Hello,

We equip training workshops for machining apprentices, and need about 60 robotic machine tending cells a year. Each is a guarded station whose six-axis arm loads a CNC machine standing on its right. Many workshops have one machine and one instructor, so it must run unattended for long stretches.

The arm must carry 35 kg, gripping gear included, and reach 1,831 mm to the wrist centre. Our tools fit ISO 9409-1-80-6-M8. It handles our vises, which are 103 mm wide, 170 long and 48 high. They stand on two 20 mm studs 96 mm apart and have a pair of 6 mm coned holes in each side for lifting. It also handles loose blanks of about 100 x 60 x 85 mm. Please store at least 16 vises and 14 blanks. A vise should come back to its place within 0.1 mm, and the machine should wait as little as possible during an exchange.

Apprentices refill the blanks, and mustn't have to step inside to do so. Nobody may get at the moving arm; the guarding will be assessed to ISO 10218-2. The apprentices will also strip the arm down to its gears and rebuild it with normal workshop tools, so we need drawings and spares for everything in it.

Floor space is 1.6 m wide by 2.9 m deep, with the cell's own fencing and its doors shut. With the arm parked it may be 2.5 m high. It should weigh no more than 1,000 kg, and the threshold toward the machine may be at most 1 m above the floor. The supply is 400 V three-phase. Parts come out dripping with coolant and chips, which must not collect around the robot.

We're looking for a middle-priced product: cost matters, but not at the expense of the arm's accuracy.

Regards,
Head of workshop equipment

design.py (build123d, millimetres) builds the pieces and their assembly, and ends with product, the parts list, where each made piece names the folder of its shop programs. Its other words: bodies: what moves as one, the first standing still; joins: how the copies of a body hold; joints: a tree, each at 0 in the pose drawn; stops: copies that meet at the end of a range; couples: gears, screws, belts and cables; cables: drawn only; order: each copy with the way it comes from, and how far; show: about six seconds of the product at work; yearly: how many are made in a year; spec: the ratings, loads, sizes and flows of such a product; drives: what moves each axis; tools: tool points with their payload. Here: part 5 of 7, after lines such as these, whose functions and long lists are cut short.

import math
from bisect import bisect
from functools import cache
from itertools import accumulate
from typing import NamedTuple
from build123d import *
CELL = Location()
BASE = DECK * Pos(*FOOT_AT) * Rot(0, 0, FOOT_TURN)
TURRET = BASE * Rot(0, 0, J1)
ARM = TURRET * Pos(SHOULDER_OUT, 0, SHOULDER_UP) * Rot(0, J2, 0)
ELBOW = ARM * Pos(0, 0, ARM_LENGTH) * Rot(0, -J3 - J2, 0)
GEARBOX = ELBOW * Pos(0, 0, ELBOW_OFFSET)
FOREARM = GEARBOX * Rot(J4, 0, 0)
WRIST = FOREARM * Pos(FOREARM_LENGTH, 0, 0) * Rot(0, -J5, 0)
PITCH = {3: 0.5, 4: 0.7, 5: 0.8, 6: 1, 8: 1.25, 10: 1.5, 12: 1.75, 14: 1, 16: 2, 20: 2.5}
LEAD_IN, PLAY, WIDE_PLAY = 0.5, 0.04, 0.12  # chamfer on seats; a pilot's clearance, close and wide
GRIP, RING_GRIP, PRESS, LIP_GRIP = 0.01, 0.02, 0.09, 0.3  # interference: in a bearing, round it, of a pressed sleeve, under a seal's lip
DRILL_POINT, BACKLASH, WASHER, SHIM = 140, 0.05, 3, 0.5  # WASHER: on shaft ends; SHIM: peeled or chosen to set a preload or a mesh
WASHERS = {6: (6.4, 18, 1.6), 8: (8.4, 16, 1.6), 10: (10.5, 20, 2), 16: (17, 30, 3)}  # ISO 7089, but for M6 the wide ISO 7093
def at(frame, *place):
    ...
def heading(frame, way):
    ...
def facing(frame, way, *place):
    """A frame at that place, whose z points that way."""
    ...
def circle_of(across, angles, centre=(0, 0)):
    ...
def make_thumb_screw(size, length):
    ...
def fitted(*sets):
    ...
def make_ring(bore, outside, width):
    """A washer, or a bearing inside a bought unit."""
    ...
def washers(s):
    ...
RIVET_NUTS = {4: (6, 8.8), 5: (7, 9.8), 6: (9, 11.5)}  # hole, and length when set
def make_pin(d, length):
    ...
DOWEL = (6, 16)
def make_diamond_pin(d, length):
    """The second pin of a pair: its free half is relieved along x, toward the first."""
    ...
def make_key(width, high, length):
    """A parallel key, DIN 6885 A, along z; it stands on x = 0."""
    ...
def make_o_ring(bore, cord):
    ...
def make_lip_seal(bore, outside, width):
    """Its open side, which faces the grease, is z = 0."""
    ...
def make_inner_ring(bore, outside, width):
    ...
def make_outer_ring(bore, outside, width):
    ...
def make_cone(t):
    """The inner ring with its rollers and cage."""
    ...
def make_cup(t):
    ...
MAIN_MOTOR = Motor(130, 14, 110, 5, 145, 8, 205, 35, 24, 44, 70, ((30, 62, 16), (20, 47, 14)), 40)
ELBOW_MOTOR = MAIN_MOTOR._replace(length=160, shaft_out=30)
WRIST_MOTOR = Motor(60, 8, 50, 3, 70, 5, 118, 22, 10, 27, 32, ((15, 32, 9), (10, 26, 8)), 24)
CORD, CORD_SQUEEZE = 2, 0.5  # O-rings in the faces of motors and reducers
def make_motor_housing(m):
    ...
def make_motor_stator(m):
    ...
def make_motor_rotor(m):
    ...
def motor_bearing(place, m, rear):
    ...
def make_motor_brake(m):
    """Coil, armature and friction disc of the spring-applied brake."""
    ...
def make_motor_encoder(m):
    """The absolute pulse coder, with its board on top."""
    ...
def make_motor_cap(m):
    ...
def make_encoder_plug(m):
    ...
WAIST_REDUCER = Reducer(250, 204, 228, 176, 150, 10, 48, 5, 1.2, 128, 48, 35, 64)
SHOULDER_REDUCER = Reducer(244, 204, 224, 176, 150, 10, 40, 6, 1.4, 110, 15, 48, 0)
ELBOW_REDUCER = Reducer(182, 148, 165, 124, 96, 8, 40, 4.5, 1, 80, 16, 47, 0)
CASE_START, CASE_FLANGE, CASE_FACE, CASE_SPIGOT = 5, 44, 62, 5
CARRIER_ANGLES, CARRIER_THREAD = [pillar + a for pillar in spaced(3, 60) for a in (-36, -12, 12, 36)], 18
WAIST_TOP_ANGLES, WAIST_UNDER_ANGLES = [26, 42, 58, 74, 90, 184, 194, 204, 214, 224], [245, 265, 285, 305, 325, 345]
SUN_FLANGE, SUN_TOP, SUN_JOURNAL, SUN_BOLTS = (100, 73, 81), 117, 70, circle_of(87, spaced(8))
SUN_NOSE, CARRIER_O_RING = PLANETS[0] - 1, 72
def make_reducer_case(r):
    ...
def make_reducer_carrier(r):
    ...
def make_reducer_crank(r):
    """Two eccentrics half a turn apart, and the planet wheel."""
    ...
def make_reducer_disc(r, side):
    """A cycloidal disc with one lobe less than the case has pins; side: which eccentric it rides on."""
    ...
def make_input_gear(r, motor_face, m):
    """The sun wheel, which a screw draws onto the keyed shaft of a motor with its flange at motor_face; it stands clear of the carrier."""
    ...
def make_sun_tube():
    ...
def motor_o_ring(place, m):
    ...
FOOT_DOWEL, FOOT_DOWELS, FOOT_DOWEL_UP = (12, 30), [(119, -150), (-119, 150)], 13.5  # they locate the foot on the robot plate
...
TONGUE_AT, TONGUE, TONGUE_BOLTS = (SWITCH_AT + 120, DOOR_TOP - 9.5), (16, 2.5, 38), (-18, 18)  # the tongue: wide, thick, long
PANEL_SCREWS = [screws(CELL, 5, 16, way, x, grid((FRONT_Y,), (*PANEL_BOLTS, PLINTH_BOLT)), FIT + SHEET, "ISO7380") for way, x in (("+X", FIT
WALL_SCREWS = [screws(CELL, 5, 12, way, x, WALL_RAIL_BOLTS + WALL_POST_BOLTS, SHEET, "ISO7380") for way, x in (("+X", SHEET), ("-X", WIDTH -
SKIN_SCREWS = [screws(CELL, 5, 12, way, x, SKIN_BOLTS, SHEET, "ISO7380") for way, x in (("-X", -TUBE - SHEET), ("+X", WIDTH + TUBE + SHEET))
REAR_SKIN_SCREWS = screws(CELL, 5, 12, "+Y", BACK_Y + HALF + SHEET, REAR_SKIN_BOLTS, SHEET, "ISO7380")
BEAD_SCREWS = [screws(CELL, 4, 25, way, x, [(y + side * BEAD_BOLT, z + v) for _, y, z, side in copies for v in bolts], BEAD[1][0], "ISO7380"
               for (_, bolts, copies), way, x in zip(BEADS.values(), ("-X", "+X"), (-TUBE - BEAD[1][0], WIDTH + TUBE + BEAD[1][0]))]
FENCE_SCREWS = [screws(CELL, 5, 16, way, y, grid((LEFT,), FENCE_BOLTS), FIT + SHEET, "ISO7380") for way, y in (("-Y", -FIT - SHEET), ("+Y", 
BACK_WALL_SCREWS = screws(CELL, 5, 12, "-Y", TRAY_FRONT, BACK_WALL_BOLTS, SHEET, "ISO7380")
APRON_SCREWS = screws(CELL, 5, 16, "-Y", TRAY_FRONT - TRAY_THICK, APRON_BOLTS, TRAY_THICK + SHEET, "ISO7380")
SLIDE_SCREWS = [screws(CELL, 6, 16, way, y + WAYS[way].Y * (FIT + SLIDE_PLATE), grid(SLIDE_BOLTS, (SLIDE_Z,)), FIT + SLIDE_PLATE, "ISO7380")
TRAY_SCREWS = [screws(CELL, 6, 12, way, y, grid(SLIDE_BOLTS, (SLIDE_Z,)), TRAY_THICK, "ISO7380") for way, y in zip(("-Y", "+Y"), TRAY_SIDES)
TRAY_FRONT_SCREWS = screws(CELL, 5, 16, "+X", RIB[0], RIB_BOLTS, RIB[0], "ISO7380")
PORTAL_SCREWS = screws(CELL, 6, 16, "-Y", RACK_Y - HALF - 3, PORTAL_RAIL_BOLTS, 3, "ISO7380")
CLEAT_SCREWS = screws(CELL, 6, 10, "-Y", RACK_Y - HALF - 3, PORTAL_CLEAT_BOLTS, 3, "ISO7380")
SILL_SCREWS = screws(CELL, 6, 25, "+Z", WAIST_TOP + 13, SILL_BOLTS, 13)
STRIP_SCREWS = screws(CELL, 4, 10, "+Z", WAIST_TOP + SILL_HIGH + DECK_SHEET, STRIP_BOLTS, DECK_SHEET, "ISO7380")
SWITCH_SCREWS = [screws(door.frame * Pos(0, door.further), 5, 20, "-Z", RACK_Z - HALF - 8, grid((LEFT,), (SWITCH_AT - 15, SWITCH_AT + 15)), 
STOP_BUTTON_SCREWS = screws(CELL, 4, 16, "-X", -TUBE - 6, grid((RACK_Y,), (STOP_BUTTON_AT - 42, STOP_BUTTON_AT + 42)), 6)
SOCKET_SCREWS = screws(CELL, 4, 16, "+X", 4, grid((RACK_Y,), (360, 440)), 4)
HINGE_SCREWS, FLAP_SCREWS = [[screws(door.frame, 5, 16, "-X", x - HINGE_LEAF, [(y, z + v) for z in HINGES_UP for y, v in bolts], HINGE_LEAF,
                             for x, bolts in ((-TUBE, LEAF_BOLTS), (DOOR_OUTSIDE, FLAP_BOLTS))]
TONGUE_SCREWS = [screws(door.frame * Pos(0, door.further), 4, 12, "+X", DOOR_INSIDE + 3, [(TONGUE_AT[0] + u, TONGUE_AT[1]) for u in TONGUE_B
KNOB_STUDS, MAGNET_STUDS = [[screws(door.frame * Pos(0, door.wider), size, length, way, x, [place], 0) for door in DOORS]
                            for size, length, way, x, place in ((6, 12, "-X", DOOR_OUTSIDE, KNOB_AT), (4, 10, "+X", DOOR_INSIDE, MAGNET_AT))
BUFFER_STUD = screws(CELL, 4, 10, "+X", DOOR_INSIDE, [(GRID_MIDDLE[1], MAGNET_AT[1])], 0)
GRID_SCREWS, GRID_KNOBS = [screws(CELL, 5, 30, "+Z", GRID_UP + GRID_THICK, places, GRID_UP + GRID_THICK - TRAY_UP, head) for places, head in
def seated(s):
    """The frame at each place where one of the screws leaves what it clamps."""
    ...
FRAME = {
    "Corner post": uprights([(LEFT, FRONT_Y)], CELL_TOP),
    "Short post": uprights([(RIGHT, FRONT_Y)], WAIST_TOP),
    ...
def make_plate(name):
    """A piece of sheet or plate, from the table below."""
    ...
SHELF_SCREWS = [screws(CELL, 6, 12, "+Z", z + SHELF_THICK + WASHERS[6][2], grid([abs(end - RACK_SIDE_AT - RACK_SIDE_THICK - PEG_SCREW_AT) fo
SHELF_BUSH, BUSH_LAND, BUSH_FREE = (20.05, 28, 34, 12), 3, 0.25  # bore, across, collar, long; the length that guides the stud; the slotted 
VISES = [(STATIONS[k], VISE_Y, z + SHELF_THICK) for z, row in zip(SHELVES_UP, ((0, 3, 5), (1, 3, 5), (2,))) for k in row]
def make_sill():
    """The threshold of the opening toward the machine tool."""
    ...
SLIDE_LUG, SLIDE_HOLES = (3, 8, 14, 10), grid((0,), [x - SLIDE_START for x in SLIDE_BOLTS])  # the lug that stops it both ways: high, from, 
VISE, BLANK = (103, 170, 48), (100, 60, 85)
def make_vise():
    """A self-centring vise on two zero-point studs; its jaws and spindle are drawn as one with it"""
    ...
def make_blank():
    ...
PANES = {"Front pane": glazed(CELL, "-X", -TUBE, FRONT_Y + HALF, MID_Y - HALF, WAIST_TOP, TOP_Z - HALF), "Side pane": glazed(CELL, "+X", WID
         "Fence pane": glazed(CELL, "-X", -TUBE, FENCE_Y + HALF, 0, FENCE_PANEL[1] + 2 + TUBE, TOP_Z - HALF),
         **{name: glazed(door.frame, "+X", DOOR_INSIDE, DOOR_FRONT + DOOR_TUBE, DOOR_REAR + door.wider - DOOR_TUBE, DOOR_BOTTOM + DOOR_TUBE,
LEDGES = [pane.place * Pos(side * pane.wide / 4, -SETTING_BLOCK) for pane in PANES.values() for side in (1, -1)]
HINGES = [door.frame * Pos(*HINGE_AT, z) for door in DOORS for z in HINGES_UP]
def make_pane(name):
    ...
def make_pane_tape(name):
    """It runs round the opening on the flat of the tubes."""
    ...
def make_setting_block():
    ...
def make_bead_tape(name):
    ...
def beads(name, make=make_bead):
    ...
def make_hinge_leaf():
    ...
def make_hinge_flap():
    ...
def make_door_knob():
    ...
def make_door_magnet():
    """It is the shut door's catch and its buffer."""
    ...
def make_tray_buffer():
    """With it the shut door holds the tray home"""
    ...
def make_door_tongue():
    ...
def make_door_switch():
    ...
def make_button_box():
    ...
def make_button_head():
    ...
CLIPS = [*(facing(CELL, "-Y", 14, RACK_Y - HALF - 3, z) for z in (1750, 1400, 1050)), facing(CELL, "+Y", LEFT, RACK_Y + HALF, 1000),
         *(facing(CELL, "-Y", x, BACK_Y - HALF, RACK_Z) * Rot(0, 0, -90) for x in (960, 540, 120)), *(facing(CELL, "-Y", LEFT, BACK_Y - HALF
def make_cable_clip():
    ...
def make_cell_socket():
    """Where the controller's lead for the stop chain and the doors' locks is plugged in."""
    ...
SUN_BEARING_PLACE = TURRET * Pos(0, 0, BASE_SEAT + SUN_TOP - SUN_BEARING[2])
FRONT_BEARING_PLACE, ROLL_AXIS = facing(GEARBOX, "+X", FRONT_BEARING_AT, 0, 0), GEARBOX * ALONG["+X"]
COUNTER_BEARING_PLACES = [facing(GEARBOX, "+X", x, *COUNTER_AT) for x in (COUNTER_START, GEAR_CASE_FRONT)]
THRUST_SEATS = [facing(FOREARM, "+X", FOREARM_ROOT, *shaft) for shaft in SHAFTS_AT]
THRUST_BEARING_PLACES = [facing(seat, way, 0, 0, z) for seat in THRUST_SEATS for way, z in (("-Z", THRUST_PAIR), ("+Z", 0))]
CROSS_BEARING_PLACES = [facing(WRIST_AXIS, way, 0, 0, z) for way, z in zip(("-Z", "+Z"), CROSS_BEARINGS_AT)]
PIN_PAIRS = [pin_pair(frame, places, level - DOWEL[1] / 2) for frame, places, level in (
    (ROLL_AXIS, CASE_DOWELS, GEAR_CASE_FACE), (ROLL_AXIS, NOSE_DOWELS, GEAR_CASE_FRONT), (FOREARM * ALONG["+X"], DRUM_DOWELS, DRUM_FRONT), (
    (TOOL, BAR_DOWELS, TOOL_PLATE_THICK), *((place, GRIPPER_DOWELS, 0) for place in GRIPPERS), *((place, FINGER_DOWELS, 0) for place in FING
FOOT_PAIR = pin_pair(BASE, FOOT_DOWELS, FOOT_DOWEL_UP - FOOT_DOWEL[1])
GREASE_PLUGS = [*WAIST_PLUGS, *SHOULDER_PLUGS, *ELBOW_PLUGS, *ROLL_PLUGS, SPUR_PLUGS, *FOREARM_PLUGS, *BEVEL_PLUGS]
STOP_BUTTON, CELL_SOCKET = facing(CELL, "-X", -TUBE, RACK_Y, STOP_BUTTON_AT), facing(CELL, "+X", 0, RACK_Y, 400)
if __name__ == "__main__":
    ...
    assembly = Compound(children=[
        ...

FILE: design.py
        *[washer for s in SHELF_SCREWS for washer in washers(s)],  # Shelf washer
        *fitted(*SHELF_SCREWS),  # Shelf screw
        *[Pos(p) * make_vise() for p in VISES],  # Vise
        Pos(VISES[4]) * Pos(0, 0, 30) * make_blank(),  # Workpiece-1
        CELL * make_sill(),  # Sill-1
        Pos(0, 0, WAIST_TOP + SILL_HIGH) * make_plate("Sill strip"),  # Sill strip-1
        PANES["Front pane"].place * make_pane("Front pane"),  # Front pane-1
        PANES["Side pane"].place * make_pane("Side pane"),  # Side pane-1
        PANES["Fence pane"].place * make_pane("Fence pane"),  # Fence pane-1
        PANES["Door pane"].place * make_pane("Door pane"),  # Door pane-1
        PANES["Rear door pane"].place * make_pane("Rear door pane"),  # Rear door pane-1
        PANES["Front pane"].place * make_pane_tape("Front pane"),  # Front pane tape-1
        PANES["Side pane"].place * make_pane_tape("Side pane"),  # Side pane tape-1
        PANES["Fence pane"].place * make_pane_tape("Fence pane"),  # Fence pane tape-1
        PANES["Door pane"].place * make_pane_tape("Door pane"),  # Door pane tape-1
        PANES["Rear door pane"].place * make_pane_tape("Rear door pane"),  # Rear door pane tape-1
        *[place * make_setting_block() for place in LEDGES],  # Setting block
        *beads("Pane bead"),  # Pane bead
        *beads("Short bead"),  # Short bead
        *beads("Pane bead", make_bead_tape),  # Pane bead tape
        *beads("Short bead", make_bead_tape),  # Short bead tape
        *[place * make_hinge_leaf() for place in HINGES],  # Hinge leaf
        *[place * make_hinge_flap() for place in HINGES],  # Hinge flap
        *[place * make_door_knob() for s in KNOB_STUDS for place in seated(s)],  # Door knob
        *[place * make_door_magnet() for s in MAGNET_STUDS for place in seated(s)],  # Door magnet
        seated(BUFFER_STUD)[0] * make_tray_buffer(),  # Tray buffer-1
        *[facing(s.frame, "+X", DOOR_INSIDE, *TONGUE_AT) * make_door_tongue() for s in TONGUE_SCREWS],  # Door tongue
        *[s.frame * make_door_switch() for s in SWITCH_SCREWS],  # Door switch
        STOP_BUTTON * make_button_box(),  # Stop button box-1
        STOP_BUTTON * make_button_head(),  # Stop button-1
        CELL_SOCKET * make_cell_socket(),  # Cell socket-1
        *[place * make_cable_clip() for place in CLIPS],  # Cable clip
        *fitted(*PANEL_SCREWS),  # Panel screw
        *fitted(*WALL_SCREWS),  # Wall screw
        *fitted(*SKIN_SCREWS, REAR_SKIN_SCREWS),  # Skin screw
        *fitted(*BEAD_SCREWS),  # Bead screw
        *fitted(*FENCE_SCREWS),  # Fence screw
        *fitted(BACK_WALL_SCREWS),  # Back wall screw
        *fitted(APRON_SCREWS),  # Apron screw
        *fitted(*SLIDE_SCREWS),  # Slide screw
        *fitted(*TRAY_SCREWS),  # Tray screw
        *fitted(TRAY_FRONT_SCREWS),  # Tray front screw
        *fitted(PORTAL_SCREWS),  # Portal screw
        *fitted(CLEAT_SCREWS),  # Cleat screw
        *fitted(*HINGE_SCREWS, *FLAP_SCREWS),  # Hinge screw
        *fitted(*TONGUE_SCREWS),  # Tongue screw, thread lock
        *fitted(SILL_SCREWS),  # Sill screw
        *fitted(STRIP_SCREWS),  # Strip screw
        *fitted(*SWITCH_SCREWS),  # Switch screw
        *fitted(STOP_BUTTON_SCREWS),  # Button screw
        *fitted(SOCKET_SCREWS),  # Socket screw
        *fitted(GRID_SCREWS),  # Grid screw
        *[Pos(seat) * make_thumb_screw(GRID_KNOBS.size, GRID_KNOBS.length) for seat in GRID_KNOBS.seats],  # Grid knob

        BASE * make_base(),  # Base-1
        FOOT_PAIR[0] * make_pin(*FOOT_DOWEL),  # Foot dowel-1
        FOOT_PAIR[1] * make_diamond_pin(*FOOT_DOWEL),  # Foot diamond pin-1
        *washers(FOOT_SCREWS),  # Foot washer
        *fitted(FOOT_SCREWS),  # Foot screw
        BASE * make_cable_tube(),  # Cable tube-1
        *[facing(BASE, way, 0, 0, z) * make_tube_liner() for way, z in (("-Z", CABLE_TUBE.start), ("+Z", CABLE_TUBE.outside[-1][1]))],  # Tube liner
        BASE * Pos(*STOP_AT, STOP_SEAT) * make_buffer(*WAIST_STOP),  # Waist stop-1
        PLATE_PLACE * make_connector_plate(),  # Connector plate-1
        PLATE_PLACE * make_base_connector(),  # Base connector-1
        PLATE_PLACE * make_connector_hood(),  # Connector hood-1
        PLATE_PLACE * make_battery_box(),  # Battery box-1
        *[BOARD_PLACE * Pos(*p, -STANDOFF) * make_standoff(3, 5.5, STANDOFF) for p in BOARD_HOLES],  # Standoff
        *[BASE_CLAMP_PLACE * Pos(*p, -CLAMP_STANDOFF) * make_standoff(5, 8, CLAMP_STANDOFF) for p in BASE_CLAMP_BOLTS],  # Clamp standoff
        BASE_CLAMP_PLACE * make_base_clamp(),  # Base clamp-1
        *fitted(BASE_CLAMP_SCREWS),  # Base clamp screw

        BOARD_PLACE * make_backup_board(),  # Backup board-1
        PLATE_PLACE * Pos(*BATTERY_LEAD) * make_ring(3, 6 + LIP_GRIP, PLATE_THICK),  # Lead bush-1
        BASE * Pos(EARTH_SCREW.seats[0]) * Pos(0, 0, EARTH_SCREW.grip) * make_earth_lug(),  # Earth lug-1
        *fitted(EARTH_SCREW),  # Earth screw
        *fitted(PLATE_SCREWS),  # Plate screw
        *fitted(CONNECTOR_SCREWS),  # Connector screw
        *fitted(BATTERY_SCREWS),  # Battery screw
        *fitted(BOARD_SCREWS),  # Board screw

        WAIST.case * make_reducer_case(WAIST_REDUCER),  # J1 reducer case-1
        WAIST.carrier * make_reducer_carrier(WAIST_REDUCER),  # J1 reducer carrier-1
        *[place * make_reducer_crank(WAIST_REDUCER) for place in WAIST.cranks],  # J1 reducer crank
        WAIST.disc(1) * make_reducer_disc(WAIST_REDUCER, 1),  # J1 reducer first disc-1
        WAIST.disc(-1) * make_reducer_disc(WAIST_REDUCER, -1),  # J1 reducer second disc-1
        SUN * make_sun_tube(),  # J1 reducer sun-1
        *WAIST.rings(make_inner_ring),  # J1 reducer inner ring
        *WAIST.rings(make_outer_ring),  # J1 reducer outer ring
        WAIST.seal(),  # J1 reducer seal-1
        WAIST.o_ring(),  # J1 reducer O-ring-1
        WAIST.carrier * Pos(0, 0, (CORD - CORD_SQUEEZE) / 2) * make_o_ring(CARRIER_O_RING, CORD),  # J1 carrier O-ring-1
        *fitted(WAIST_CARRIER_SCREWS),  # J1 carrier screw
        *fitted(WAIST_CASE_SCREWS),  # J1 case screw
        *fitted(WAIST_UNDER_SCREWS),  # J1 flange screw
        TURRET * make_turret(),  # Turret-1
        facing(TURRET, "+X", -STOP_AT[0] - DOG_THICK / 2, 0, 0) * make_waist_dog(),  # Waist dog-1
        *fitted(DOG_SCREWS),  # Dog screw
        TURRET * Pos(*HARNESS_NOTCH, FLOOR_TOP) * make_notch_clamp(),  # Notch clamp-1
        *fitted(NOTCH_SCREWS),  # Notch clamp screw
        TURRET * Pos(*LEAD_CLAMP_AT, WAIST_MOTOR_FACE) * make_lead_clamp(),  # Lead clamp-1
        *fitted(LEAD_SCREWS),  # Lead clamp screw
        SUN * Pos(0, 0, SUN_FLANGE[2]) * make_centre_wheel(),  # Centre wheel-1
        *fitted(CENTRE_WHEEL_SCREWS),  # Centre wheel screw
        SUN_BEARING_PLACE * make_inner_ring(*SUN_BEARING),  # Sun bearing inner ring-1
        SUN_BEARING_PLACE * make_outer_ring(*SUN_BEARING),  # Sun bearing outer ring-1
        TURRET * Pos(0, 0, WAIST_MOTOR_FACE - TUBE_SEAL[2]) * make_lip_seal(*TUBE_SEAL),  # Tube seal-1
        MAIN_ROTORS[0] * Pos(0, 0, -PINION_DOWN) * make_waist_pinion(),  # Waist pinion-1
        MAIN_ROTORS[0] * Pos(PINION_SCREW.seats[0]) * make_ring(8.4, 32, 2),  # Pinion washer-1
        *fitted(PINION_SCREW),  # Pinion screw, thread lock

        *[place * make_motor_housing(MAIN_MOTOR) for place in MAIN_MOTORS],  # Main motor housing
        *[place * make_motor_stator(MAIN_MOTOR) for place in MAIN_MOTORS],  # Main motor stator
        *[place * make_motor_rotor(MAIN_MOTOR) for place in MAIN_ROTORS],  # Main motor rotor
        *[motor_bearing(place, MAIN_MOTOR, 0) for place in MAIN_MOTORS],  # Main motor front bearing
        *[motor_bearing(place, MAIN_MOTOR, 1) for place in MAIN_MOTORS],  # Main motor rear bearing
        *[place * make_motor_brake(MAIN_MOTOR) for place in MAIN_MOTORS],  # Main motor brake
        *[place * make_motor_encoder(MAIN_MOTOR) for place in MAIN_MOTORS],  # Main motor encoder
        *[place * make_motor_cap(MAIN_MOTOR) for place in MAIN_MOTORS],  # Main motor cap
        *[place * make_encoder_plug(MAIN_MOTOR) for place in MAIN_MOTORS],  # Main motor encoder plug
        *[motor_o_ring(place, MAIN_MOTOR) for place in (*MAIN_MOTORS, ELBOW_MOTOR_PLACE)],  # Main motor O-ring
        *fitted(WAIST_MOTOR_SCREWS),  # J1 motor screw
        SHOULDER_MOTOR * Pos(0, 0, -MOTOR_FLANGE_THICK - (CORD - CORD_SQUEEZE) / 2) * make_o_ring(SHOULDER_BORE, CORD),  # Motor flange O-ring-1
        SHOULDER_MOTOR * make_motor_flange(),  # Motor flange-1
        *fitted(MOTOR_FLANGE_SCREWS),  # Motor flange screw
        *fitted(SHOULDER_MOTOR_SCREWS),  # J2 motor screw

        SHOULDER.case * make_reducer_case(SHOULDER_REDUCER),  # J2 reducer case-1
        SHOULDER.carrier * make_reducer_carrier(SHOULDER_REDUCER),  # J2 reducer carrier-1
        *[place * make_reducer_crank(SHOULDER_REDUCER) for place in SHOULDER.cranks],  # J2 reducer crank
        SHOULDER.disc(1) * make_reducer_disc(SHOULDER_REDUCER, 1),  # J2 reducer first disc-1
        SHOULDER.disc(-1) * make_reducer_disc(SHOULDER_REDUCER, -1),  # J2 reducer second disc-1
        SHOULDER.case * make_input_gear(SHOULDER_REDUCER, SHOULDER_MOTOR_FACE - CARRIER_FACE, MAIN_MOTOR),  # J2 reducer sun-1
        *fitted(SHOULDER_SUN_SCREW, ELBOW_SUN_SCREW),  # Sun screw, thread lock
        *SHOULDER.rings(make_inner_ring),  # J2 reducer inner ring
        *SHOULDER.rings(make_outer_ring),  # J2 reducer outer ring
        SHOULDER.seal(),  # J2 reducer seal-1
        SHOULDER.o_ring(),  # J2 reducer O-ring-1
        *fitted(SHOULDER_CASE_SCREWS),  # J2 case screw
        *washers(SHOULDER_CARRIER_SCREWS),  # J2 carrier washer
        *fitted(SHOULDER_CARRIER_SCREWS),  # J2 carrier screw
        ARM * make_upper_arm(),  # Upper arm-1
        facing(ARM, "+Y", BUFFER_AT[0], BUFFER_SEAT, BUFFER_AT[1]) * make_buffer(*SHOULDER_BUFFER),  # Shoulder buffer-1
        *[facing(ARM, "+Y", x, ARM_BACK + 1.5, z) * make_core_plug() for x, z in CORE_HOLES],  # Core plug
        *[place * make_harness_clamp() for place in CLAMP_PLACES],  # Harness clamp
        *fitted(CLAMP_SCREWS),  # Clamp screw

        ELBOW_STAGE.case * make_reducer_case(ELBOW_REDUCER),  # J3 reducer case-1
        ELBOW_STAGE.carrier * make_reducer_carrier(ELBOW_REDUCER),  # J3 reducer carrier-1
        *[place * make_reducer_crank(ELBOW_REDUCER) for place in ELBOW_STAGE.cranks],  # J3 reducer crank
        ELBOW_STAGE.disc(1) * make_reducer_disc(ELBOW_REDUCER, 1),  # J3 reducer first disc-1
        ELBOW_STAGE.disc(-1) * make_reducer_disc(ELBOW_REDUCER, -1),  # J3 reducer second disc-1
        ELBOW_STAGE.case * make_input_gear(ELBOW_REDUCER, ELBOW_MOTOR_FACE - CARRIER_FACE, ELBOW_MOTOR),  # J3 reducer sun-1
        *ELBOW_STAGE.rings(make_inner_ring),  # J3 reducer inner ring
        *ELBOW_STAGE.rings(make_outer_ring),  # J3 reducer outer ring
        ELBOW_STAGE.seal(),  # J3 reducer seal-1
        ELBOW_STAGE.o_ring(),  # J3 reducer O-ring-1
        *fitted(ELBOW_CASE_SCREWS),  # J3 case screw
        *washers(ELBOW_CARRIER_SCREWS),  # J3 carrier washer
        *fitted(ELBOW_CARRIER_SCREWS),  # J3 carrier screw
        ELBOW * make_elbow_housing(),  # Elbow housing-1
        *[facing(ELBOW, "-Y", x, ELBOW_STOP_SEAT, z) * make_buffer(*ELBOW_STOP) for x, z in ELBOW_STOPS],  # Elbow stop
        ELBOW_MOTOR_PLACE * make_motor_housing(ELBOW_MOTOR),  # Elbow motor housing-1
        ELBOW_MOTOR_PLACE * make_motor_stator(ELBOW_MOTOR),  # Elbow motor stator-1
        ELBOW_MOTOR_PLACE * make_motor_rotor(ELBOW_MOTOR),  # Elbow motor rotor-1
        motor_bearing(ELBOW_MOTOR_PLACE, ELBOW_MOTOR, 0),  # Elbow motor front bearing-1
        motor_bearing(ELBOW_MOTOR_PLACE, ELBOW_MOTOR, 1),  # Elbow motor rear bearing-1
        ELBOW_MOTOR_PLACE * make_motor_brake(ELBOW_MOTOR),  # Elbow motor brake-1
        ELBOW_MOTOR_PLACE * make_motor_encoder(ELBOW_MOTOR),  # Elbow motor encoder-1
        ELBOW_MOTOR_PLACE * make_motor_cap(ELBOW_MOTOR),  # Elbow motor cap-1
        ELBOW_MOTOR_PLACE * make_encoder_plug(ELBOW_MOTOR),  # Elbow motor encoder plug-1
        *fitted(ELBOW_MOTOR_SCREWS),  # J3 motor screw
        ELBOW * make_junction(),  # Harness junction-1
        *fitted(JUNCTION_SCREWS),  # Junction screw

        GEARBOX * make_gear_case(),  # Gear case-1
        GEARBOX * make_gear_case_nose(),  # Gear case nose-1
        *[place * make_pin(*DOWEL) for place, _ in PIN_PAIRS],  # Dowel
        *[place * make_diamond_pin(*DOWEL) for _, place in PIN_PAIRS],  # Diamond pin
        *fitted(GEAR_CASE_SCREWS),  # Gear case screw
        *fitted(NOSE_SCREWS),  # Nose screw
        *[place * make_motor_housing(WRIST_MOTOR) for place in WRIST_MOTORS],  # Wrist motor housing
        *[place * make_motor_stator(WRIST_MOTOR) for place in WRIST_MOTORS],  # Wrist motor stator
        *[place * make_motor_rotor(WRIST_MOTOR) for place in WRIST_ROTORS],  # Wrist motor rotor
        *[motor_bearing(place, WRIST_MOTOR, 0) for place in WRIST_MOTORS],  # Wrist motor front bearing
        *[motor_bearing(place, WRIST_MOTOR, 1) for place in WRIST_MOTORS],  # Wrist motor rear bearing
        *[place * make_motor_brake(WRIST_MOTOR) for place in WRIST_MOTORS],  # Wrist motor brake
        *[place * make_motor_encoder(WRIST_MOTOR) for place in WRIST_MOTORS],  # Wrist motor encoder
        *[place * make_motor_cap(WRIST_MOTOR) for place in WRIST_MOTORS],  # Wrist motor cap
        *[motor_o_ring(place, WRIST_MOTOR) for place in WRIST_MOTORS],  # Wrist motor O-ring
        *fitted(ROLL_MOTOR_SCREWS),  # J4 motor screw
        COUNTER_PLACE * make_countershaft(),  # Countershaft-1
        COUNTER_PLACE * Pos(COUNTER_SEAT / 2 - 3, 0, COUNTER_KEY_AT) * make_key(*COUNTER_KEY),  # Counter key-1
        COUNTER_PLACE * Pos(0, 0, COUNTER_BEARING[2]) * make_roll_wheel(),  # Roll wheel-1
        *[place * make_inner_ring(*COUNTER_BEARING) for place in COUNTER_BEARING_PLACES],  # Counter bearing inner ring
        *[place * make_outer_ring(*COUNTER_BEARING) for place in COUNTER_BEARING_PLACES],  # Counter bearing outer ring
        ROLL_SHAFT_PLACE * make_roll_shaft(),  # Roll shaft-1
        ROLL_SHAFT_PLACE * Rot(0, 0, LASH_TURN) * make_lash_wheel(),  # Lash wheel-1
        *[place * make_lash_spring() for place in LASH_SPRING_PLACES],  # Lash spring
        *[facing(ROLL_SHAFT_PLACE, "-Z", seat) * Pos(0, 0, -SHOULDER_SCREW_L) * make_shoulder_screw_screw() for seat in LASH_SCREWS.seats],  # Lash wheel screw, thread lock
        facing(GEARBOX, "-X", GEAR_CASE_FACE - 1, 0, 0) * make_lip_seal(*REAR_SEAL),  # Rear seal-1
        FRONT_BEARING_PLACE * Pos(0, 0, -SHIM) * make_ring(*ROLL_SHIM),  # Roll shim-1
        FRONT_BEARING_PLACE * make_inner_ring(*FRONT_BEARING),  # Front bearing inner ring-1
        FRONT_BEARING_PLACE * make_outer_ring(*FRONT_BEARING),  # Front bearing outer ring-1
        FRONT_BEARING_PLACE * Pos(0, 0, FRONT_BEARING[2]) * make_ring(*SEAL_SLEEVE),  # Seal sleeve-1
        ROLL_AXIS * make_roll_cap(),  # Roll cap-1
        ROLL_AXIS * Pos(0, 0, ROLL_CAP_FRONT - ROLL_SEAL[2]) * make_lip_seal(*ROLL_SEAL),  # Roll seal-1
        *fitted(ROLL_CAP_SCREWS),  # Roll cap screw
        GEARBOX * make_scoop_liner(),  # Scoop liner-1
        *fitted(LINER_SCREWS),  # Liner screw
        GEARBOX * make_motor_cover(),  # Motor cover-1
        *fitted(COVER_SCREWS),  # Cover screw
        ELBOW * Pos(0, 0, CAGE_TOP) * make_valve_tray(),  # Valve tray-1
        facing(ELBOW, "+X", *HOSE_RAIL_AT) * make_hose_rail(),  # Hose rail-1
        ELBOW * Pos(0, 0, GUARD_SEAT) * make_guard(),  # Guard-1
        ELBOW * Pos(0, 0, TRAY_TOP) * make_union_bracket(),  # Union bracket-1
        ELBOW * make_valve_island(),  # Valve island-1
        *[place * make_push_in_collar() for place in VALVE_PORTS[:-1] + UNION_PORTS],  # Push-in collar
        VALVE_PORTS[-1] * make_silencer(),  # Silencer-1
        *[place * make_union() for place in UNION_PLACES],  # Union
        *[place * make_union_nut() for place in UNION_PLACES],  # Union nut
        *[ELBOW * Plane(place, z_dir=way).location * Pos(0, 0, -TIE[2] / 2) * make_ring(*TIE) for place, way in TIES],  # Cable tie
        ELBOW * make_io_module(),  # Input-output module-1
        *fitted(VALVE_SCREWS),  # Valve screw
        *fitted(BRACKET_SCREWS),  # Bracket screw, thread lock
        *fitted(GUARD_SCREWS),  # Guard screw

        FOREARM * make_forearm_drum(),  # Forearm drum-1
        FOREARM * make_drum_grommet(),  # Drum grommet-1
        *fitted(DRUM_SCREWS),  # Drum screw
        FOREARM * make_motor_plate(),  # Motor plate-1
        *fitted(MOTOR_PLATE_SCREWS),  # Motor plate screw
        *fitted(WRIST_MOTOR_SCREWS),  # Wrist motor screw
        facing(FOREARM, "+X", 0, *CONDUIT_AT) * make_conduit_gland(),  # Conduit gland-1
        facing(FOREARM, "+X", CONDUIT_START, CONDUIT_AT[0], 0) * make_ring(*STOP_RING),  # Conduit stop ring-1
        *fitted(GLAND_SCREWS),  # Gland screw
        FOREARM * make_forearm(),  # Forearm-1
        *fitted(ROOT_SCREWS),  # Root screw
        facing(FOREARM, "-Y", 0, SIDE_OUTER, 0) * make_side_cover(),  # Side cover-1
        *fitted(SIDE_COVER_SCREWS),  # Side cover screw
        *[place * Pos(DRIVE_SEAT / 2 - 3, 0, DRIVE_KEY_AT) * make_key(*DRIVE_KEY) for place in SHAFT_PLACES],  # Drive key
        *[place * make_drive_wheel() for place in SHAFT_PLACES],  # Drive wheel
        *[place * make_drive_nut() for place in SHAFT_PLACES],  # Drive nut
        *[place * make_cone(THRUST_BEARING) for place in THRUST_BEARING_PLACES],  # Thrust bearing inner ring
        *[place * make_cup(THRUST_BEARING) for place in THRUST_BEARING_PLACES],  # Thrust bearing outer ring
        *[seat * Pos(0, 0, THRUST_BEARING.cone) * make_ring(*THRUST_SPACER) for seat in THRUST_SEATS],  # Thrust spacer
        *[seat * Pos(0, 0, THRUST_PAIR) * make_ring(*THRUST_SHIM) for seat in THRUST_SEATS],  # Thrust shim
        *[seat * make_cup_ring() for seat in THRUST_SEATS],  # Cup ring
        *[facing(FOREARM, "+X", NEEDLE_AT, *shaft) * make_needle_bearing() for shaft in SHAFTS_AT],  # Needle bearing
        SHAFT_PLACES[0] * make_hypoid_pinion(),  # J5 hypoid pinion-1
        SHAFT_PLACES[1] * make_hypoid_pinion(),  # J6 hypoid pinion-1

        BEND_AXIS * Pos(0, 0, BEND_SEAT) * make_bend_bearing_outer_ring(),  # Bend bearing outer ring-1
        WRIST_AXIS * Pos(0, 0, BEND_SEAT) * make_bend_bearing_inner_ring(),  # Bend bearing inner ring-1
        BEND_AXIS * Pos(0, 0, BEND_FACE - BEND_SEAL[2]) * make_lip_seal(*BEND_SEAL),  # Bend bearing seal-1
        *fitted(BEND_OUTER_SCREWS),  # Bend bearing screw
        WRIST_AXIS * make_bend_shim(),  # Bend shim-1
        WRIST_AXIS * make_bend_wheel(),  # J5 hypoid wheel-1
        *fitted(BEND_INNER_SCREWS),  # Wrist screw
        WRIST_AXIS * make_wrist_hub(),  # Wrist hub-1
        *[place * make_cone(CROSS_BEARING) for place in CROSS_BEARING_PLACES],  # Cross bearing inner ring
        *[place * make_cup(CROSS_BEARING) for place in CROSS_BEARING_PLACES],  # Cross bearing outer ring
        CROSS_BEARING_PLACES[1] * Pos(0, 0, CROSS_BEARING.cone) * make_ring(*CROSS_SPACER),  # Cross spacer-1
        *[place * Pos(0, 0, -SHIM) * make_ring(*CROSS_SHIM) for place in CROSS_BEARING_PLACES],  # Cross shim
        WRIST_AXIS * make_bevel_pinion(),  # Bevel pinion-1
        WRIST_AXIS * make_twist_wheel(),  # J6 hypoid wheel-1
        WRIST_AXIS * Pos(0, 0, CROSS_END - WASHER) * make_ring(*CROSS_WASHER),  # Cross washer-1
        *fitted(TWIST_WHEEL_SCREW),  # Cross screw, thread lock

        WRIST * make_wrist_body(),  # Wrist body-1
        TWIST_AXIS * Pos(0, 0, TWIST_BEARING_AT) * make_inner_ring(*TWIST_BEARING),  # Twist bearing inner ring-1
        TWIST_AXIS * Pos(0, 0, TWIST_BEARING_AT) * make_outer_ring(*TWIST_BEARING),  # Twist bearing outer ring-1
        TWIST_AXIS * make_bearing_cap(),  # Bearing cap-1
        TWIST_AXIS * Pos(0, 0, BARREL_FRONT + 1) * make_lip_seal(*TWIST_SEAL),  # Twist seal-1
        *fitted(CAP_SCREWS),  # Cap screw
        *fitted(*GREASE_PLUGS),  # Grease plug
        FLANGE_AXIS * make_tool_flange(),  # Tool flange-1
        FLANGE_AXIS * make_passage_tube(),  # Passage tube-1
        facing(WRIST, "-X", BARREL_FLOOR, 0, 0) * make_lip_seal(*PASSAGE_SEAL),  # Passage seal-1
        FLANGE_AXIS * Pos(0, 0, TWIST_BEARING_AT - SHIM) * make_ring(*BEVEL_SHIM),  # Bevel shim-1
        FLANGE_AXIS * make_bevel_wheel(),  # Bevel wheel-1
        *fitted(BEVEL_SCREWS),  # Bevel screw

        TOOL * Pos(*TOOL_PIN, -8) * make_pin(8, 20),  # Tool pin-1
        TOOL * make_tool_plate(),  # Tool plate-1
        TOOL * make_distributor(),  # Hand distributor-1
        *fitted(TOOL_SCREWS),  # Tool screw
        TOOL * make_gripper_bar(),  # Gripper bar-1
        *fitted(BAR_SCREWS),  # Bar screw
        *[place * make_gripper_body() for place in GRIPPERS],  # Gripper body
        *[place * make_gripper_jaw() for place in JAWS],  # Gripper jaw
        *fitted(*GRIPPER_SCREWS),  # Gripper screw
        *[place * make_vise_finger() for place in VISE_FINGERS],  # Vise finger
        *[facing(place, "-X", BLADE_FACE + BLADE_PIN_SUNK, *p) * make_pin(*BLADE_PIN) for place in VISE_FINGERS for p in BLADE_PINS],  # Finger pin
        *fitted(*VISE_FINGER_SCREWS),  # Vise finger screw
        *[place * make_finger() for place in PART_FINGERS],  # Finger
        *[facing(place, "-X", -FINGER[0] / 2, *p) * make_grip_pad() for place in PART_FINGERS for p in GRIP_PADS],  # Grip pad
        *fitted(*FINGER_SCREWS),  # Finger screw
    ])


# ---------------------------------------------------------------- pieces

YELLOW, BLACK, DARK, GREY, WHITE, RED, BLUE = "#e6c200 paint", "#141414 paint", "#2b2c2f paint", "#4c4e54 paint", "#e4e3de paint", "#c4202c plastic", "#1560d0 plastic"
STEEL, GEAR_STEEL, ALLOY, ALUMINIUM, CAST_ALUMINIUM, STAINLESS = "mild steel S235", "case-hardening steel 16MnCr5", "alloy steel 42CrMo4", "aluminium 6061-T6", "aluminium A356", "stainless steel 304"

MADE = {
    **{name: (STEEL, DARK) for name in (*FRAME, "Foot pad", "Robot plate", "Portal cleat", "Side wall", "Back wall", "Side skin", "Portal", "Shelf", "Deck web", "Rack infill", "Pane ledge", "Rear skin",
                                       "Drawer skin", "Slide plate", "Tray fascia")},
    **{name: (ALUMINIUM, DARK) for name in BEADS},
    **{name: (STEEL, WHITE) for name in ("Front panel", "Plinth", "Fence panel", "Trough", "Trough end")}, **{name: (STEEL, "#a9aaa6 paint") for name in ("Tray", "Tray rib", "Tray apron")},
    **{name: (STAINLESS, "stainless steel") for name in ("Deck", "Sill strip", "Valve tray", "Union bracket", "Hose rail", "Passage tube")},
    **{name: (CAST_ALUMINIUM, YELLOW) for name in ("Upper arm", "Elbow housing", "Gear case", "Gear case nose", "Forearm drum")},
    **{name: (GEAR_STEEL, "steel") for name in ("Centre wheel", "Waist pinion", "Roll shaft", "Lash wheel", "Countershaft", "Roll wheel", "Drive wheel")},
    **{name: (ALUMINIUM, "aluminium") for name in ("Tool plate", "Gripper bar", "Finger", "Vise finger")}, "Motor flange": (ALUMINIUM, "#1c1c1e paint"),
    "Rack side": (STEEL, "#8c8c8a paint"), "Shelf peg": ("stainless steel 303", "stainless steel"), "Grid plate": ("aluminium 5052-H32", "aluminium"), "Guard": ("aluminium 5052-H32", "aluminium"), "Sill": (ALUMINIUM, DARK),
    "Base": ("cast iron", BLACK), "Cable tube": ("steel C45", "blackened steel"), "Connector plate": (STEEL, BLACK), "Backup board": ("FR4", "green plastic"),
    "Turret": ("ductile iron", YELLOW), "Waist dog": (STEEL, BLACK), "Roll cap": (ALUMINIUM, YELLOW), "Scoop liner": ("ABS", "black plastic"), "Motor cover": ("ABS", "#4c4e54 plastic"),
    "Motor plate": (ALUMINIUM, YELLOW), "Forearm": (CAST_ALUMINIUM, GREY), "Side cover": ("aluminium 5052-H32", GREY), "Wrist body": (CAST_ALUMINIUM, GREY),
    "Wrist hub": ("steel C45", "steel"), "Cup ring": ("steel C45", "steel"), "Bearing cap": ("steel C45", "blackened steel"), "Tool flange": (ALLOY, "steel"),
}

SCREWS = {
    "Panel screw": PANEL_SCREWS, "Wall screw": WALL_SCREWS, "Skin screw": [*SKIN_SCREWS, REAR_SKIN_SCREWS], "Fence screw": FENCE_SCREWS, "Back wall screw": [BACK_WALL_SCREWS], "Apron screw": [APRON_SCREWS],
    "Slide screw": SLIDE_SCREWS, "Tray screw": TRAY_SCREWS, "Tray front screw": [TRAY_FRONT_SCREWS],
    "Portal screw": [PORTAL_SCREWS], "Shelf screw": SHELF_SCREWS, "Sill screw": [SILL_SCREWS], "Strip screw": [STRIP_SCREWS], "Switch screw": SWITCH_SCREWS, "Button screw": [STOP_BUTTON_SCREWS],
    "Socket screw": [SOCKET_SCREWS], "Grid screw": [GRID_SCREWS], "Foot screw": [FOOT_SCREWS], "Plate screw": [PLATE_SCREWS], "Connector screw": [CONNECTOR_SCREWS],
    "Battery screw": [BATTERY_SCREWS], "Board screw": [BOARD_SCREWS], "J1 carrier screw": [WAIST_CARRIER_SCREWS], "J1 case screw": [WAIST_CASE_SCREWS], "J1 flange screw": [WAIST_UNDER_SCREWS],
    "Centre wheel screw": [CENTRE_WHEEL_SCREWS], "Pinion screw, thread lock": [PINION_SCREW], "J1 motor screw": [WAIST_MOTOR_SCREWS], "Motor flange screw": [MOTOR_FLANGE_SCREWS],
    "J2 motor screw": [SHOULDER_MOTOR_SCREWS], "J2 case screw": [SHOULDER_CASE_SCREWS], "J2 carrier screw": [SHOULDER_CARRIER_SCREWS], "Clamp screw": [CLAMP_SCREWS],
    "J3 case screw": [ELBOW_CASE_SCREWS], "J3 carrier screw": [ELBOW_CARRIER_SCREWS], "J3 motor screw": [ELBOW_MOTOR_SCREWS], "Junction screw": [JUNCTION_SCREWS],
    "Gear case screw": [GEAR_CASE_SCREWS], "Nose screw": [NOSE_SCREWS], "J4 motor screw": [ROLL_MOTOR_SCREWS], "Liner screw": [LINER_SCREWS], "Cover screw": [COVER_SCREWS],
    "Valve screw": [VALVE_SCREWS], "Bracket screw, thread lock": [BRACKET_SCREWS], "Guard screw": [GUARD_SCREWS], "Drum screw": [DRUM_SCREWS], "Motor plate screw": [MOTOR_PLATE_SCREWS],
    "Wrist motor screw": [WRIST_MOTOR_SCREWS], "Root screw": [ROOT_SCREWS], "Side cover screw": [SIDE_COVER_SCREWS],
    "Bend bearing screw": [BEND_OUTER_SCREWS], "Wrist screw": [BEND_INNER_SCREWS], "Cross screw, thread lock": [TWIST_WHEEL_SCREW], "Cap screw": [CAP_SCREWS], "Bevel screw": [BEVEL_SCREWS],
    "Gland screw": [GLAND_SCREWS], "Grease plug": GREASE_PLUGS, "Dog screw": [DOG_SCREWS], "Notch clamp screw": [NOTCH_SCREWS], "Lead clamp screw": [LEAD_SCREWS],
    "Sun screw, thread lock": [SHOULDER_SUN_SCREW, ELBOW_SUN_SCREW], "Lash wheel screw, thread lock": [LASH_SCREWS], "Roll cap screw": [ROLL_CAP_SCREWS],
    "Tool screw": [TOOL_SCREWS], "Bar screw": [BAR_SCREWS], "Gripper screw": GRIPPER_SCREWS, "Finger screw": FINGER_SCREWS, "Vise finger screw": VISE_FINGER_SCREWS,
    "Earth screw": [EARTH_SCREW], "Base clamp screw": [BASE_CLAMP_SCREWS], "Cleat screw": [CLEAT_SCREWS], "Hinge screw": HINGE_SCREWS + FLAP_SCREWS, "Bead screw": BEAD_SCREWS, "Tongue screw, thread lock": TONGUE_SCREWS,
}


def bought(name, finish="steel", material="steel", **more):
    return {"bought": name, "finish": finish, "material": material, **more}


def threads(size, places, start, end, male=False, pitch=None):
    return [{"male": male, "d": size, "pitch": pitch or PITCH[size], "from": [*p, start], "to": [*p, end]} for p in places]


def stud(size, length):
    return threads(size, [(0, 0)], 0, -length, True)


def stop_bolt(sizes, grams):
    return bought("steel stop bolt with rubber sleeve {} x {}, M{}".format(*sizes), "black rubber", grams=grams, threads=stud(sizes[2], 1.5 * sizes[2]))


def motor_pieces(name, sold_as, m, kilos, shaft="steel"):
    """The parts of a motor, with their shares of its mass."""
    parts = {"housing": (BLACK, "aluminium", 0.24), "stator": ("copper", "steel", 0.34), "rotor": ("steel", shaft, 0.25), "front bearing": ("steel", "steel", 0.015),
             "rear bearing": ("steel", "steel", 0.01), "brake": ("blackened steel", "steel", 0.115), "encoder": ("green plastic", "PBT-GF30", 0.01), "cap": (RED, "PBT-GF30", 0.018)}
    parts |= {"encoder plug": ("black plastic", "PBT-GF30", 0.002)} if m.flange > 100 else {}
    pieces = {f"{name} {part}": bought(sold_as, finish, material, grams=round(1000 * kilos * share)) for part, (finish, material, share) in parts.items()}
    return pieces | ({f"{name} rotor": pieces[f"{name} rotor"] | {"threads": threads(8, [(0, 0)], -m.shaft_out, 20 - m.shaft_out)}} if m.flange > 100 else {})


def reducer_pieces(axis, r, rated):
    sold_as = f"{'hollow ' * bool(r.bore)}cycloidal reducer, {r.flange} across, {r.ratio:.0f} to 1, {rated} N m"
    pieces = {part: bought(sold_as) for part in ("carrier", "crank", "first disc", "second disc", "sun", "inner ring", "outer ring")}
    pieces |= {"case": bought(sold_as, "blackened steel"), "seal": bought(sold_as, "black rubber", "rubber FKM"), "O-ring": bought(sold_as, "black rubber", "rubber NBR")}
    pieces["carrier"]["threads"] = threads(r.carrier_bolt, circle_of(r.carrier_circle, CARRIER_ANGLES), 0, CARRIER_THREAD)
    if r.bore:
        pieces["case"]["threads"] = threads(10, circle_of(r.case_circle, WAIST_TOP_ANGLES), CASE_FACE, CASE_FLANGE)
        pieces["sun"]["threads"] = threads(5, SUN_BOLTS, SUN_FLANGE[2], SUN_FLANGE[1])
    return {f"{axis} reducer {part}": piece for part, piece in pieces.items()}


def bearing_pieces(name, kind, sizes):
    return {f"{name} {side} ring": bought("{} {} x {} x {}".format(kind, *sizes)) for side in ("inner", "outer")}


def lip_seal(sizes):
    return bought("shaft seal {} x {} x {}".format(*sizes), "black rubber", "rubber FKM")


def key(sizes):
    return bought("parallel key DIN 6885 A {} x {} x {}".format(*sizes))


BRIGHT = ("Foot screw", "Grid screw", "Motor flange screw", "Finger screw", "Vise finger screw", "Earth screw", "Gripper screw", "Valve screw", "Bracket screw, thread lock", "Cover screw")
GRIPPER_NAME = f"parallel gripper, double-acting air cylinder of {PISTON} bore, {JAW_STROKE} stroke a jaw, 6 bar, with grip-keeping valve and jaw sensors"
BUTTON_NAME = "emergency stop station, 40 mm head, 2 NC, 24 V"
BEVEL_NAME = "lapped spiral bevel gearbox set, {} and {} teeth, module 2, with its pinion on its shaft".format(*BEVEL_TEETH)
HYPOID_NAMES = [f"lapped hypoid reducer set, {pinion} and {wheel} teeth, wheel {HYPOID_WHEEL}, offset {HYPOID_OFFSET}, with its pinion on its shaft" for pinion, wheel in HYPOID_TEETH]
SLIDE_NAME = "telescopic ball slide {} x {} x {}, ".format(*SLIDE) + f"{TRAY_TRAVEL} travel, 200 kg a pair, with end stops and a detent that holds it shut"
BEND_BEARING_NAME = "bolted crossed roller bearing with lip seal,"
BOUGHT = {
    **{name: {"bought": f"{s.head} M{s.size}x{s.length}", "finish": "zinc steel" if s.head == "ISO7380" or name in BRIGHT else "blackened steel"} for name, (s, *_) in SCREWS.items()},
    **motor_pieces("Main motor", "AC servo motor 3 kW 400 V, 14 N m at stall, 4000 rpm, with 24 V brake, thermal switch and absolute encoder", MAIN_MOTOR, 14),
    **motor_pieces("Elbow motor", "AC servo motor 1.5 kW 400 V, 7 N m at stall, 4000 rpm, with 24 V brake, thermal switch and absolute encoder", ELBOW_MOTOR, 10),
    **motor_pieces("Wrist motor", "AC servo motor 0.75 kW 400 V, 2 N m at stall, 5000 rpm, one cable, case-hardened pinion shaft, with 24 V brake, thermal switch and absolute encoder", WRIST_MOTOR, 1.8, shaft=GEAR_STEEL),
    **reducer_pieces("J1", WAIST_REDUCER, 1100), **reducer_pieces("J2", SHOULDER_REDUCER, 1570), **reducer_pieces("J3", ELBOW_REDUCER, 780),
    **bearing_pieces("Sun bearing", "ball bearing 61814", SUN_BEARING), **bearing_pieces("Counter bearing", "ball bearing 6301", COUNTER_BEARING),
    **bearing_pieces("Front bearing", "crossed roller bearing", FRONT_BEARING), "Seal sleeve": bought("hardened and ground inner ring IR {} x {} x {}".format(*SEAL_SLEEVE)),
    **bearing_pieces("Thrust bearing", "tapered roller bearing 30203,", THRUST_BEARING), **bearing_pieces("Cross bearing", "tapered roller bearing 32005,", CROSS_BEARING),
    **bearing_pieces("Bend bearing", BEND_BEARING_NAME, BEND_BEARING), **bearing_pieces("Twist bearing", "crossed roller bearing", TWIST_BEARING),
    "Bend bearing seal": bought("{} {} x {} x {}".format(BEND_BEARING_NAME, *BEND_BEARING), "black rubber", "rubber FKM"), "J1 carrier O-ring": bought(f"O-ring {CARRIER_O_RING} x {CORD}", "black rubber", "rubber NBR"),
    "Needle bearing": bought("drawn cup needle bearing HK1816"), "Tube seal": lip_seal(TUBE_SEAL), "Roll seal": lip_seal(ROLL_SEAL), "Twist seal": lip_seal(TWIST_SEAL),
    "Main motor O-ring": bought(f"O-ring {MAIN_MOTOR.pilot + 1} x {CORD}", "black rubber", "rubber NBR"), "Wrist motor O-ring": bought(f"O-ring {WRIST_MOTOR.pilot + 1} x {CORD}", "black rubber", "rubber NBR"),
    "Motor flange O-ring": bought(f"O-ring {SHOULDER_BORE} x {CORD}", "black rubber", "rubber NBR"), "Rear seal": lip_seal(REAR_SEAL), "Passage seal": lip_seal(PASSAGE_SEAL),
    **{name: bought("{} {} x {} x {}".format(kind, *sizes)) for name, kind, sizes in (("Roll shim", "peel shim", ROLL_SHIM), ("Thrust shim", "shim ring DIN 988", THRUST_SHIM), ("Bend shim", "peel shim with twelve holes", BEND_SHIM),
                                                                                   ("Cross shim", "shim ring DIN 988", CROSS_SHIM), ("Bevel shim", "peel shim", BEVEL_SHIM),
                                                                                   ("Cross spacer", "matched bearing spacer", CROSS_SPACER), ("Thrust spacer", "matched bearing spacer", THRUST_SPACER))},
    "Counter key": key(COUNTER_KEY), "Drive key": key(DRIVE_KEY),
    "Lash spring": bought(f"die spring ISO 10243, {LASH_SPRING[1]} x {LASH_SPRING_FREE} free, 36.8 N/mm", "#e6c200 paint", "spring steel"),
    "Lash wheel screw, thread lock": bought(f"shoulder screw {SHOULDER_SCREW_D} x {SHOULDER_SCREW_L}, M{SHOULDER_SCREW_M}, ISO 7379, 12.9", "blackened steel", "alloy steel 12.9", grams=15.1,
                                            threads=threads(SHOULDER_SCREW_M, [(0, 0)], -SHOULDER_SCREW_NECKW, -SHOULDER_SCREW_B, True)),
    "Dowel": {"bought": "ISO2338 {}x{}".format(*DOWEL)}, "Diamond pin": bought("ground diamond dowel pin {} x {}".format(*DOWEL)),
    "Foot dowel": {"bought": "ISO2338 {}x{}".format(*FOOT_DOWEL)}, "Foot diamond pin": bought("ground diamond dowel pin {} x {}".format(*FOOT_DOWEL)),
    "Tool pin": {"bought": "ISO2338 8x20"}, "Finger pin": {"bought": "ISO2338 {}x{}".format(*BLADE_PIN)}, "Foot washer": {"bought": "ISO7089 M16"},
    "J2 carrier washer": {"bought": "ISO7089 M10"}, "J3 carrier washer": {"bought": "ISO7089 M8"},
    "Pinion washer": bought("shaft end washer 8.4 x 32 x 2"), "Cross washer": bought("shaft end washer {} x {} x {}".format(*CROSS_WASHER)),
    **{f"{axis} hypoid pinion": bought(name, threads=threads(DRIVE_NUT[0], [(0, 0)], PINION_SHAFT.outside[0][1], PINION_SHAFT.start, True, DRIVE_NUT[1])) for axis, name in zip(("J5", "J6"), HYPOID_NAMES)},
    "J5 hypoid wheel": bought(HYPOID_NAMES[0]),
    "J6 hypoid wheel": bought(HYPOID_NAMES[1], threads=threads(6, PULLER_HOLES, TWIST_WHEEL_FACE - TWIST_WHEEL_THICK, TWIST_WHEEL_FACE - TWIST_WHEEL_THICK + TWIST_WHEEL_WEB)),
    "Drive nut": bought("thin all-metal lock nut M{} x {}".format(*DRIVE_NUT), threads=threads(DRIVE_NUT[0], [(0, 0)], 0, -DRIVE_NUT[3], pitch=DRIVE_NUT[1])),
    "Bevel pinion": bought(BEVEL_NAME, threads=threads(8, [(0, 0)], CROSS_END + 1, CROSS_END + CROSS_THREAD)), "Bevel wheel": bought(BEVEL_NAME),
    "Waist stop": stop_bolt(WAIST_STOP, 170), "Shoulder buffer": stop_bolt(SHOULDER_BUFFER, 160), "Elbow stop": stop_bolt(ELBOW_STOP, 100),
    "Notch clamp": bought(f"split flange clamp for a harness of {HARNESS}", "black plastic", "PP"), "Lead clamp": bought("layered block clamp for two leads of 10 and two of 6", "black plastic", "PP"),
    "Base clamp": bought(f"layered block clamp for a harness of {HARNESS} and five leads", "black plastic", "PP"), "Tube liner": bought("bell-mouth end bush for a tube of 54 bore", "black plastic", "POM"),
    "Grip pad": bought("serrated carbide gripper pad {} x {}, M{}".format(*GRIP_PAD), threads=stud(GRIP_PAD[2], 1.5 * GRIP_PAD[2])),
    "Core plug": bought(f"cup core plug DIN 443, {CORE_PLUG[0]}", YELLOW), "Harness clamp": bought(f"block clamp for a harness of {HARNESS}", "black plastic", "PP"),
    **{name: bought("heavy-duty modular inlet connector, size 16 B, with power, signal and air modules and a side-entry hood, 400 V 40 A", "#b8babb paint", "aluminium", grams=350) for name in ("Base connector", "Connector hood")},
    "Battery box": bought("battery box with lid and four 1.5 V C cells, 6 V", "black plastic", "ABS", grams=380),
    **{name: bought(f"hexagon standoff M{size} x {high}, male and female", "brass", "brass", threads=[*stud(size, PLATE_THICK), *threads(size, [(0, 0)], high, high - 2 * size)])
       for name, size, high in (("Standoff", 3, STANDOFF), ("Clamp standoff", 5, CLAMP_STANDOFF))},

    "Harness junction": bought("angled bulkhead junction of the harness", "black plastic", "PA6", grams=120), "Conduit gland": bought(f"bell-mouthed sliding gland for a conduit of {CONDUIT}", "black plastic", "PA6", grams=130),
    "Conduit stop ring": bought(f"split retaining ring that locks in the groove of a corrugated conduit of {CONDUIT}", "black plastic", "PA6"),
    "Silencer": bought("exhaust silencer cartridge", "#b9bcc0 plastic", "HDPE"), "Drum grommet": bought(f"slit multi-hole cable grommet, {PASSAGE}", "black rubber", "rubber NBR"),
    "Lead bush": bought("cable bush 3 x 6", "black rubber", "rubber NBR"), "Earth lug": bought("ring terminal M6 for 4 mm2", "zinc steel", "brass"),
    "Hand distributor": bought("junction block with a conduit swivel, two sensor connectors 24 V and four ports", "aluminium", "aluminium", grams=140), "Cable tie": bought("cable tie 4.8 x 100", "black plastic", "PA6", grams=1),
    "Valve island": bought("valve island, four 3/2 solenoid valves 24 V 1 W, 6 bar", "#c9cbcc plastic", "aluminium", grams=620), "Push-in collar": bought("push-in cartridge for 6 mm tube", BLUE, "PBT-GF30"),
    "Union": bought("bulkhead push-in union with throttle, 6 mm", "#b9bcc0 plastic", "PBT-GF30", grams=30, threads=threads(14, [(0, 0)], UNION_ENDS[0], BRACKET_THICK, True)),
    "Union nut": bought("panel nut M14 x 1", "zinc steel", "brass", threads=threads(14, [(0, 0)], -4, 0)), "Input-output module": bought("fieldbus input and output module 24 V, IP67", "#b9bcc0 plastic", "PBT-GF30", grams=350),
    "Gripper body": bought(GRIPPER_NAME, "#a08c5a paint", "aluminium", grams=1500),
    "Gripper jaw": bought(GRIPPER_NAME, "blackened steel", grams=650, threads=threads(8, [(JAW_END - FINGER[0] / 2 + u, v) for u, v in FINGER_BOLTS], JAW_TOP, SLIDE_UP + 8.2)),
    "Levelling foot": bought("levelling foot M16, base 64, 1000 kg", "zinc steel", threads=threads(16, [(0, 0)], 30, PAD_UP + 30, True)),
    "Anchor foot": bought("levelling foot M16, base 64 with anchor lug, 1000 kg", "zinc steel", threads=threads(16, [(0, 0)], 30, PAD_UP + 30, True)),
    **{name: bought(f"plug for tube {side} x {side} x {TUBE_WALL}", "black plastic", "LDPE") for name, side in (("Tube plug", TUBE), ("Stile plug", DOOR_TUBE))},
    "Wall grommet": bought(f"slit cable grommet {HARNESS} x {SUPPLY_LEAD[2]}", "black rubber", "rubber NBR"), "Button grommet": bought(f"cable grommet 6 x {BUTTON_LEAD[2]}", "black rubber", "rubber NBR"),
    "Grid knob": bought(f"knurled thumb screw DIN 464 M{GRID_KNOBS.size} x {GRID_KNOBS.length}", "stainless steel", STAINLESS, threads=stud(GRID_KNOBS.size, GRID_KNOBS.length)),
    **{f"Rivet nut M{size}": bought(f"blind rivet nut M{size}, small countersunk head", "zinc steel", threads=threads(size, [(0, 0)], -TUBE_WALL - 1.6, -length), set=True) for size, (_, length) in RIVET_NUTS.items()},
    "Lock nut": {"bought": "ISO4032 M16", "finish": "zinc steel"}, "Cable clip": bought("self-adhesive cable clip for 6 mm", "black plastic", "PA6"),
    **{name: bought("cranked screw-on hinge, 50 kg a pair", "stainless steel", STAINLESS) for name in ("Hinge leaf", "Hinge flap")},
    "Door knob": bought("door knob 34 with a soft cap and an M6 stud", "black rubber", "PA6", threads=stud(*KNOB_STUDS[0][1:3])), "Door tongue": bought("screw-on actuator tongue for a guard lock", "stainless steel", STAINLESS),
    "Door magnet": bought("rubber-coated pot magnet {} x {} with an M4 stud, 25 N".format(*DOOR_MAGNET), "black rubber", threads=stud(*MAGNET_STUDS[0][1:3])),
    "Grid spacer": bought("spacer sleeve 5.3 x 20 x 12", "aluminium", "aluminium"), "Vise": bought("self-centring vise 100 x 170 with zero-point studs", prop=True), "Workpiece": bought("sawn blank {} x {} x {}".format(*BLANK), "blackened steel", prop=True),
    **{name: bought(f"toughened safety glass {pane.wide:.0f} x {pane.high:.0f} x {GLASS}", "clear", "glass") for name, pane in PANES.items()},
    **{f"{name} tape": bought("double-sided structural glazing tape {} x {}, cut to length".format(*TAPE), "black rubber", "foam") for name in (*PANES, *BEADS)},
    "Setting block": bought(f"glazier's setting block {LEDGE[0]} x {GLASS} x {SETTING_BLOCK}", "black rubber", "rubber EPDM"),
    **{name: bought("spacer washer {} x {} x {}".format(*PACKERS[size], FIT), "zinc steel") for name, size in (("Panel packer", 5), ("Slide packer", 6))},
    **{name: bought(SLIDE_NAME, "zinc steel", threads=[{"male": False, "d": 6, "pitch": PITCH[6], "from": [start, *p], "to": [end, *p]} for p in SLIDE_HOLES])
       for name, start, end in (("Slide channel", 0, SLIDE_WEB), ("Slide runner", SLIDE[0], SLIDE_WEB + PLAY))},
    "Trough spout": bought("weld-on hose spigot {} x {} x {}".format(*SPOUT), WHITE), "Shelf washer": bought("wide washer ISO 7093, {} x {} x {}".format(*WASHERS[6]), "zinc steel"),
    **{name: bought(f"hardened {kind} locating bush with collar, {SHELF_BUSH[0]} x {SHELF_BUSH[1]} x {SHELF_BUSH[3]}") for name, kind in (("Shelf bush", "round"), ("Slotted bush", "slotted"))},
    "Tray buffer": bought(f"rubber buffer 15 x {DOOR_MAGNET[1]} with an M4 stud", "black rubber", "rubber NR", threads=stud(*BUFFER_STUD[1:3])),
    "Door switch": bought("guard locking safety switch, locked by its spring and freed by its solenoid 24 V 6 W, 2 NC and a lock contact, with escape release", "#e6c200 plastic", "PA6", grams=420), "Stop button box": bought(BUTTON_NAME, "#3a3a3c plastic", "PC", grams=110),
    "Stop button": bought(BUTTON_NAME, RED, "PC", grams=30), "Cell socket": bought("surface-mounted connector for the stop chain and the locks, 24 V, 24 poles", "#b8babb paint", "aluminium", grams=180),
}

# ---------------------------------------------------------------- order of assembly, and the body that each copy moves with
# The flat joints of gear case, roll cap, motor plate, side cover and bearing cap, and the grease plugs, are closed with flange sealant

BODIES, JOINS = {"frame": []}, []


def each(name, *numbers):
    """The names of a piece's copies: all of a tube or screw, else the first, or those numbered."""
    count = len(FRAME[name].places) if name in FRAME else sum(len(s.seats) for s in SCREWS[name]) if name in SCREWS else 1
    return [f"{name}-{k}" for k in numbers or range(1, count + 1)]


def first(name, count):
    return each(name, *range(1, count + 1))


def put(frame, way, travel, /, **bodies):
    for body, names in bodies.items():
        BODIES.setdefault(body, []).extend(names)
    return {"put": sum(bodies.values(), []), "from": list(heading(frame, way)), "travel": travel}


def fixed(how, to, step, copies=None):
    """A step whose copies, or those named, are joined to another."""
    JOINS.extend([name, to, how] for name in copies or step["put"])
    return step


def by_path(frame, moves, step):
    return {"put": step["put"], "path": [list(heading(frame, move)) for move in moves]}


def group(name, frame, way, travel, *steps):
    return [{"group": name, "steps": flat(steps)}, {"put": ["@" + name], "from": list(heading(frame, way)), "travel": travel}]


def flat(steps):
    return [step for item in steps for step in (item if isinstance(item, list) else [item])]


def screw_in(name, body="frame", sets=None):
    """One step for each set of these screws."""
    ends = list(accumulate(len(s.seats) for s in SCREWS[name]))
    return [put(s.frame, s.way, s.length + 2, **{body: each(name)[end - len(s.seats):end]}) for k, (s, end) in enumerate(zip(SCREWS[name], ends)) if sets is None or k in sets]


def motor(name, copy, place, travel, body, rotor):
    parts = [f"{piece}-{copy}" for piece in BOUGHT if piece.startswith(name) and "threads" not in BOUGHT[piece] and not piece.endswith(("rotor", "O-ring", "screw"))]
    return put(place, "+Z", travel, **{body: parts, rotor: each(f"{name} rotor", copy)})


def reducer(axis, stage, way, case, carrier):
    name, j = f"{axis} reducer ", axis.lower()
    bodies = {case: [*each(name + "case"), *first(name + "outer ring", 2), *each(name + "seal"), *each(name + "O-ring")], carrier: [*each(name + "carrier"), *first(name + "inner ring", 2)]}
    bodies |= {f"{j}_crank_{k}": each(name + "crank", k) for k in (1, 2, 3)} | {f"{j}_{n}_disc": each(f"{name}{n} disc") for n in ("first", "second")}
    return put(stage.carrier, way, 130, **bodies)


def motor_with_sun(axis, name, copy, place, travel, body, k):
    """The sun wheel is drawn onto its motor's shaft, and goes into the reducer with it; k counts the axes that have one."""
    rotor = f"{axis.lower()}_rotor"
    return group(f"{axis} motor", place, "+Z", travel, motor(name, copy, place, 10, body, rotor), put(place, "-Z", 60, **{body: each("Main motor O-ring", k + 2)}),
                 put(place, "-Z", 50, **{rotor: each(f"{axis} reducer sun")}), screw_in("Sun screw, thread lock", rotor, [k]))


def bearing(name, copy, frame, way, travel, housing, shaft):
    """housing and shaft: the body of the outer and of the inner ring, and the copy that it is pressed to, unless it slips in or is bolted."""
    outer, inner = each(name + " outer ring", copy), each(name + " inner ring", copy)
    JOINS.extend([ring[0], seat[1], "press"] for ring, seat in ((outer, housing), (inner, shaft)) if seat[1])
    return put(frame, way, travel, **{housing[0]: outer, shaft[0]: inner})


def tubes_at(place):
    return [copy for name, tube in FRAME.items() for copy, frame in zip(each(name), tube.places) if max(abs((p := at(frame.inverse(), place)).X), abs(p.Y)) < tube.side / 2 and 0 < p.Z < tube.length]
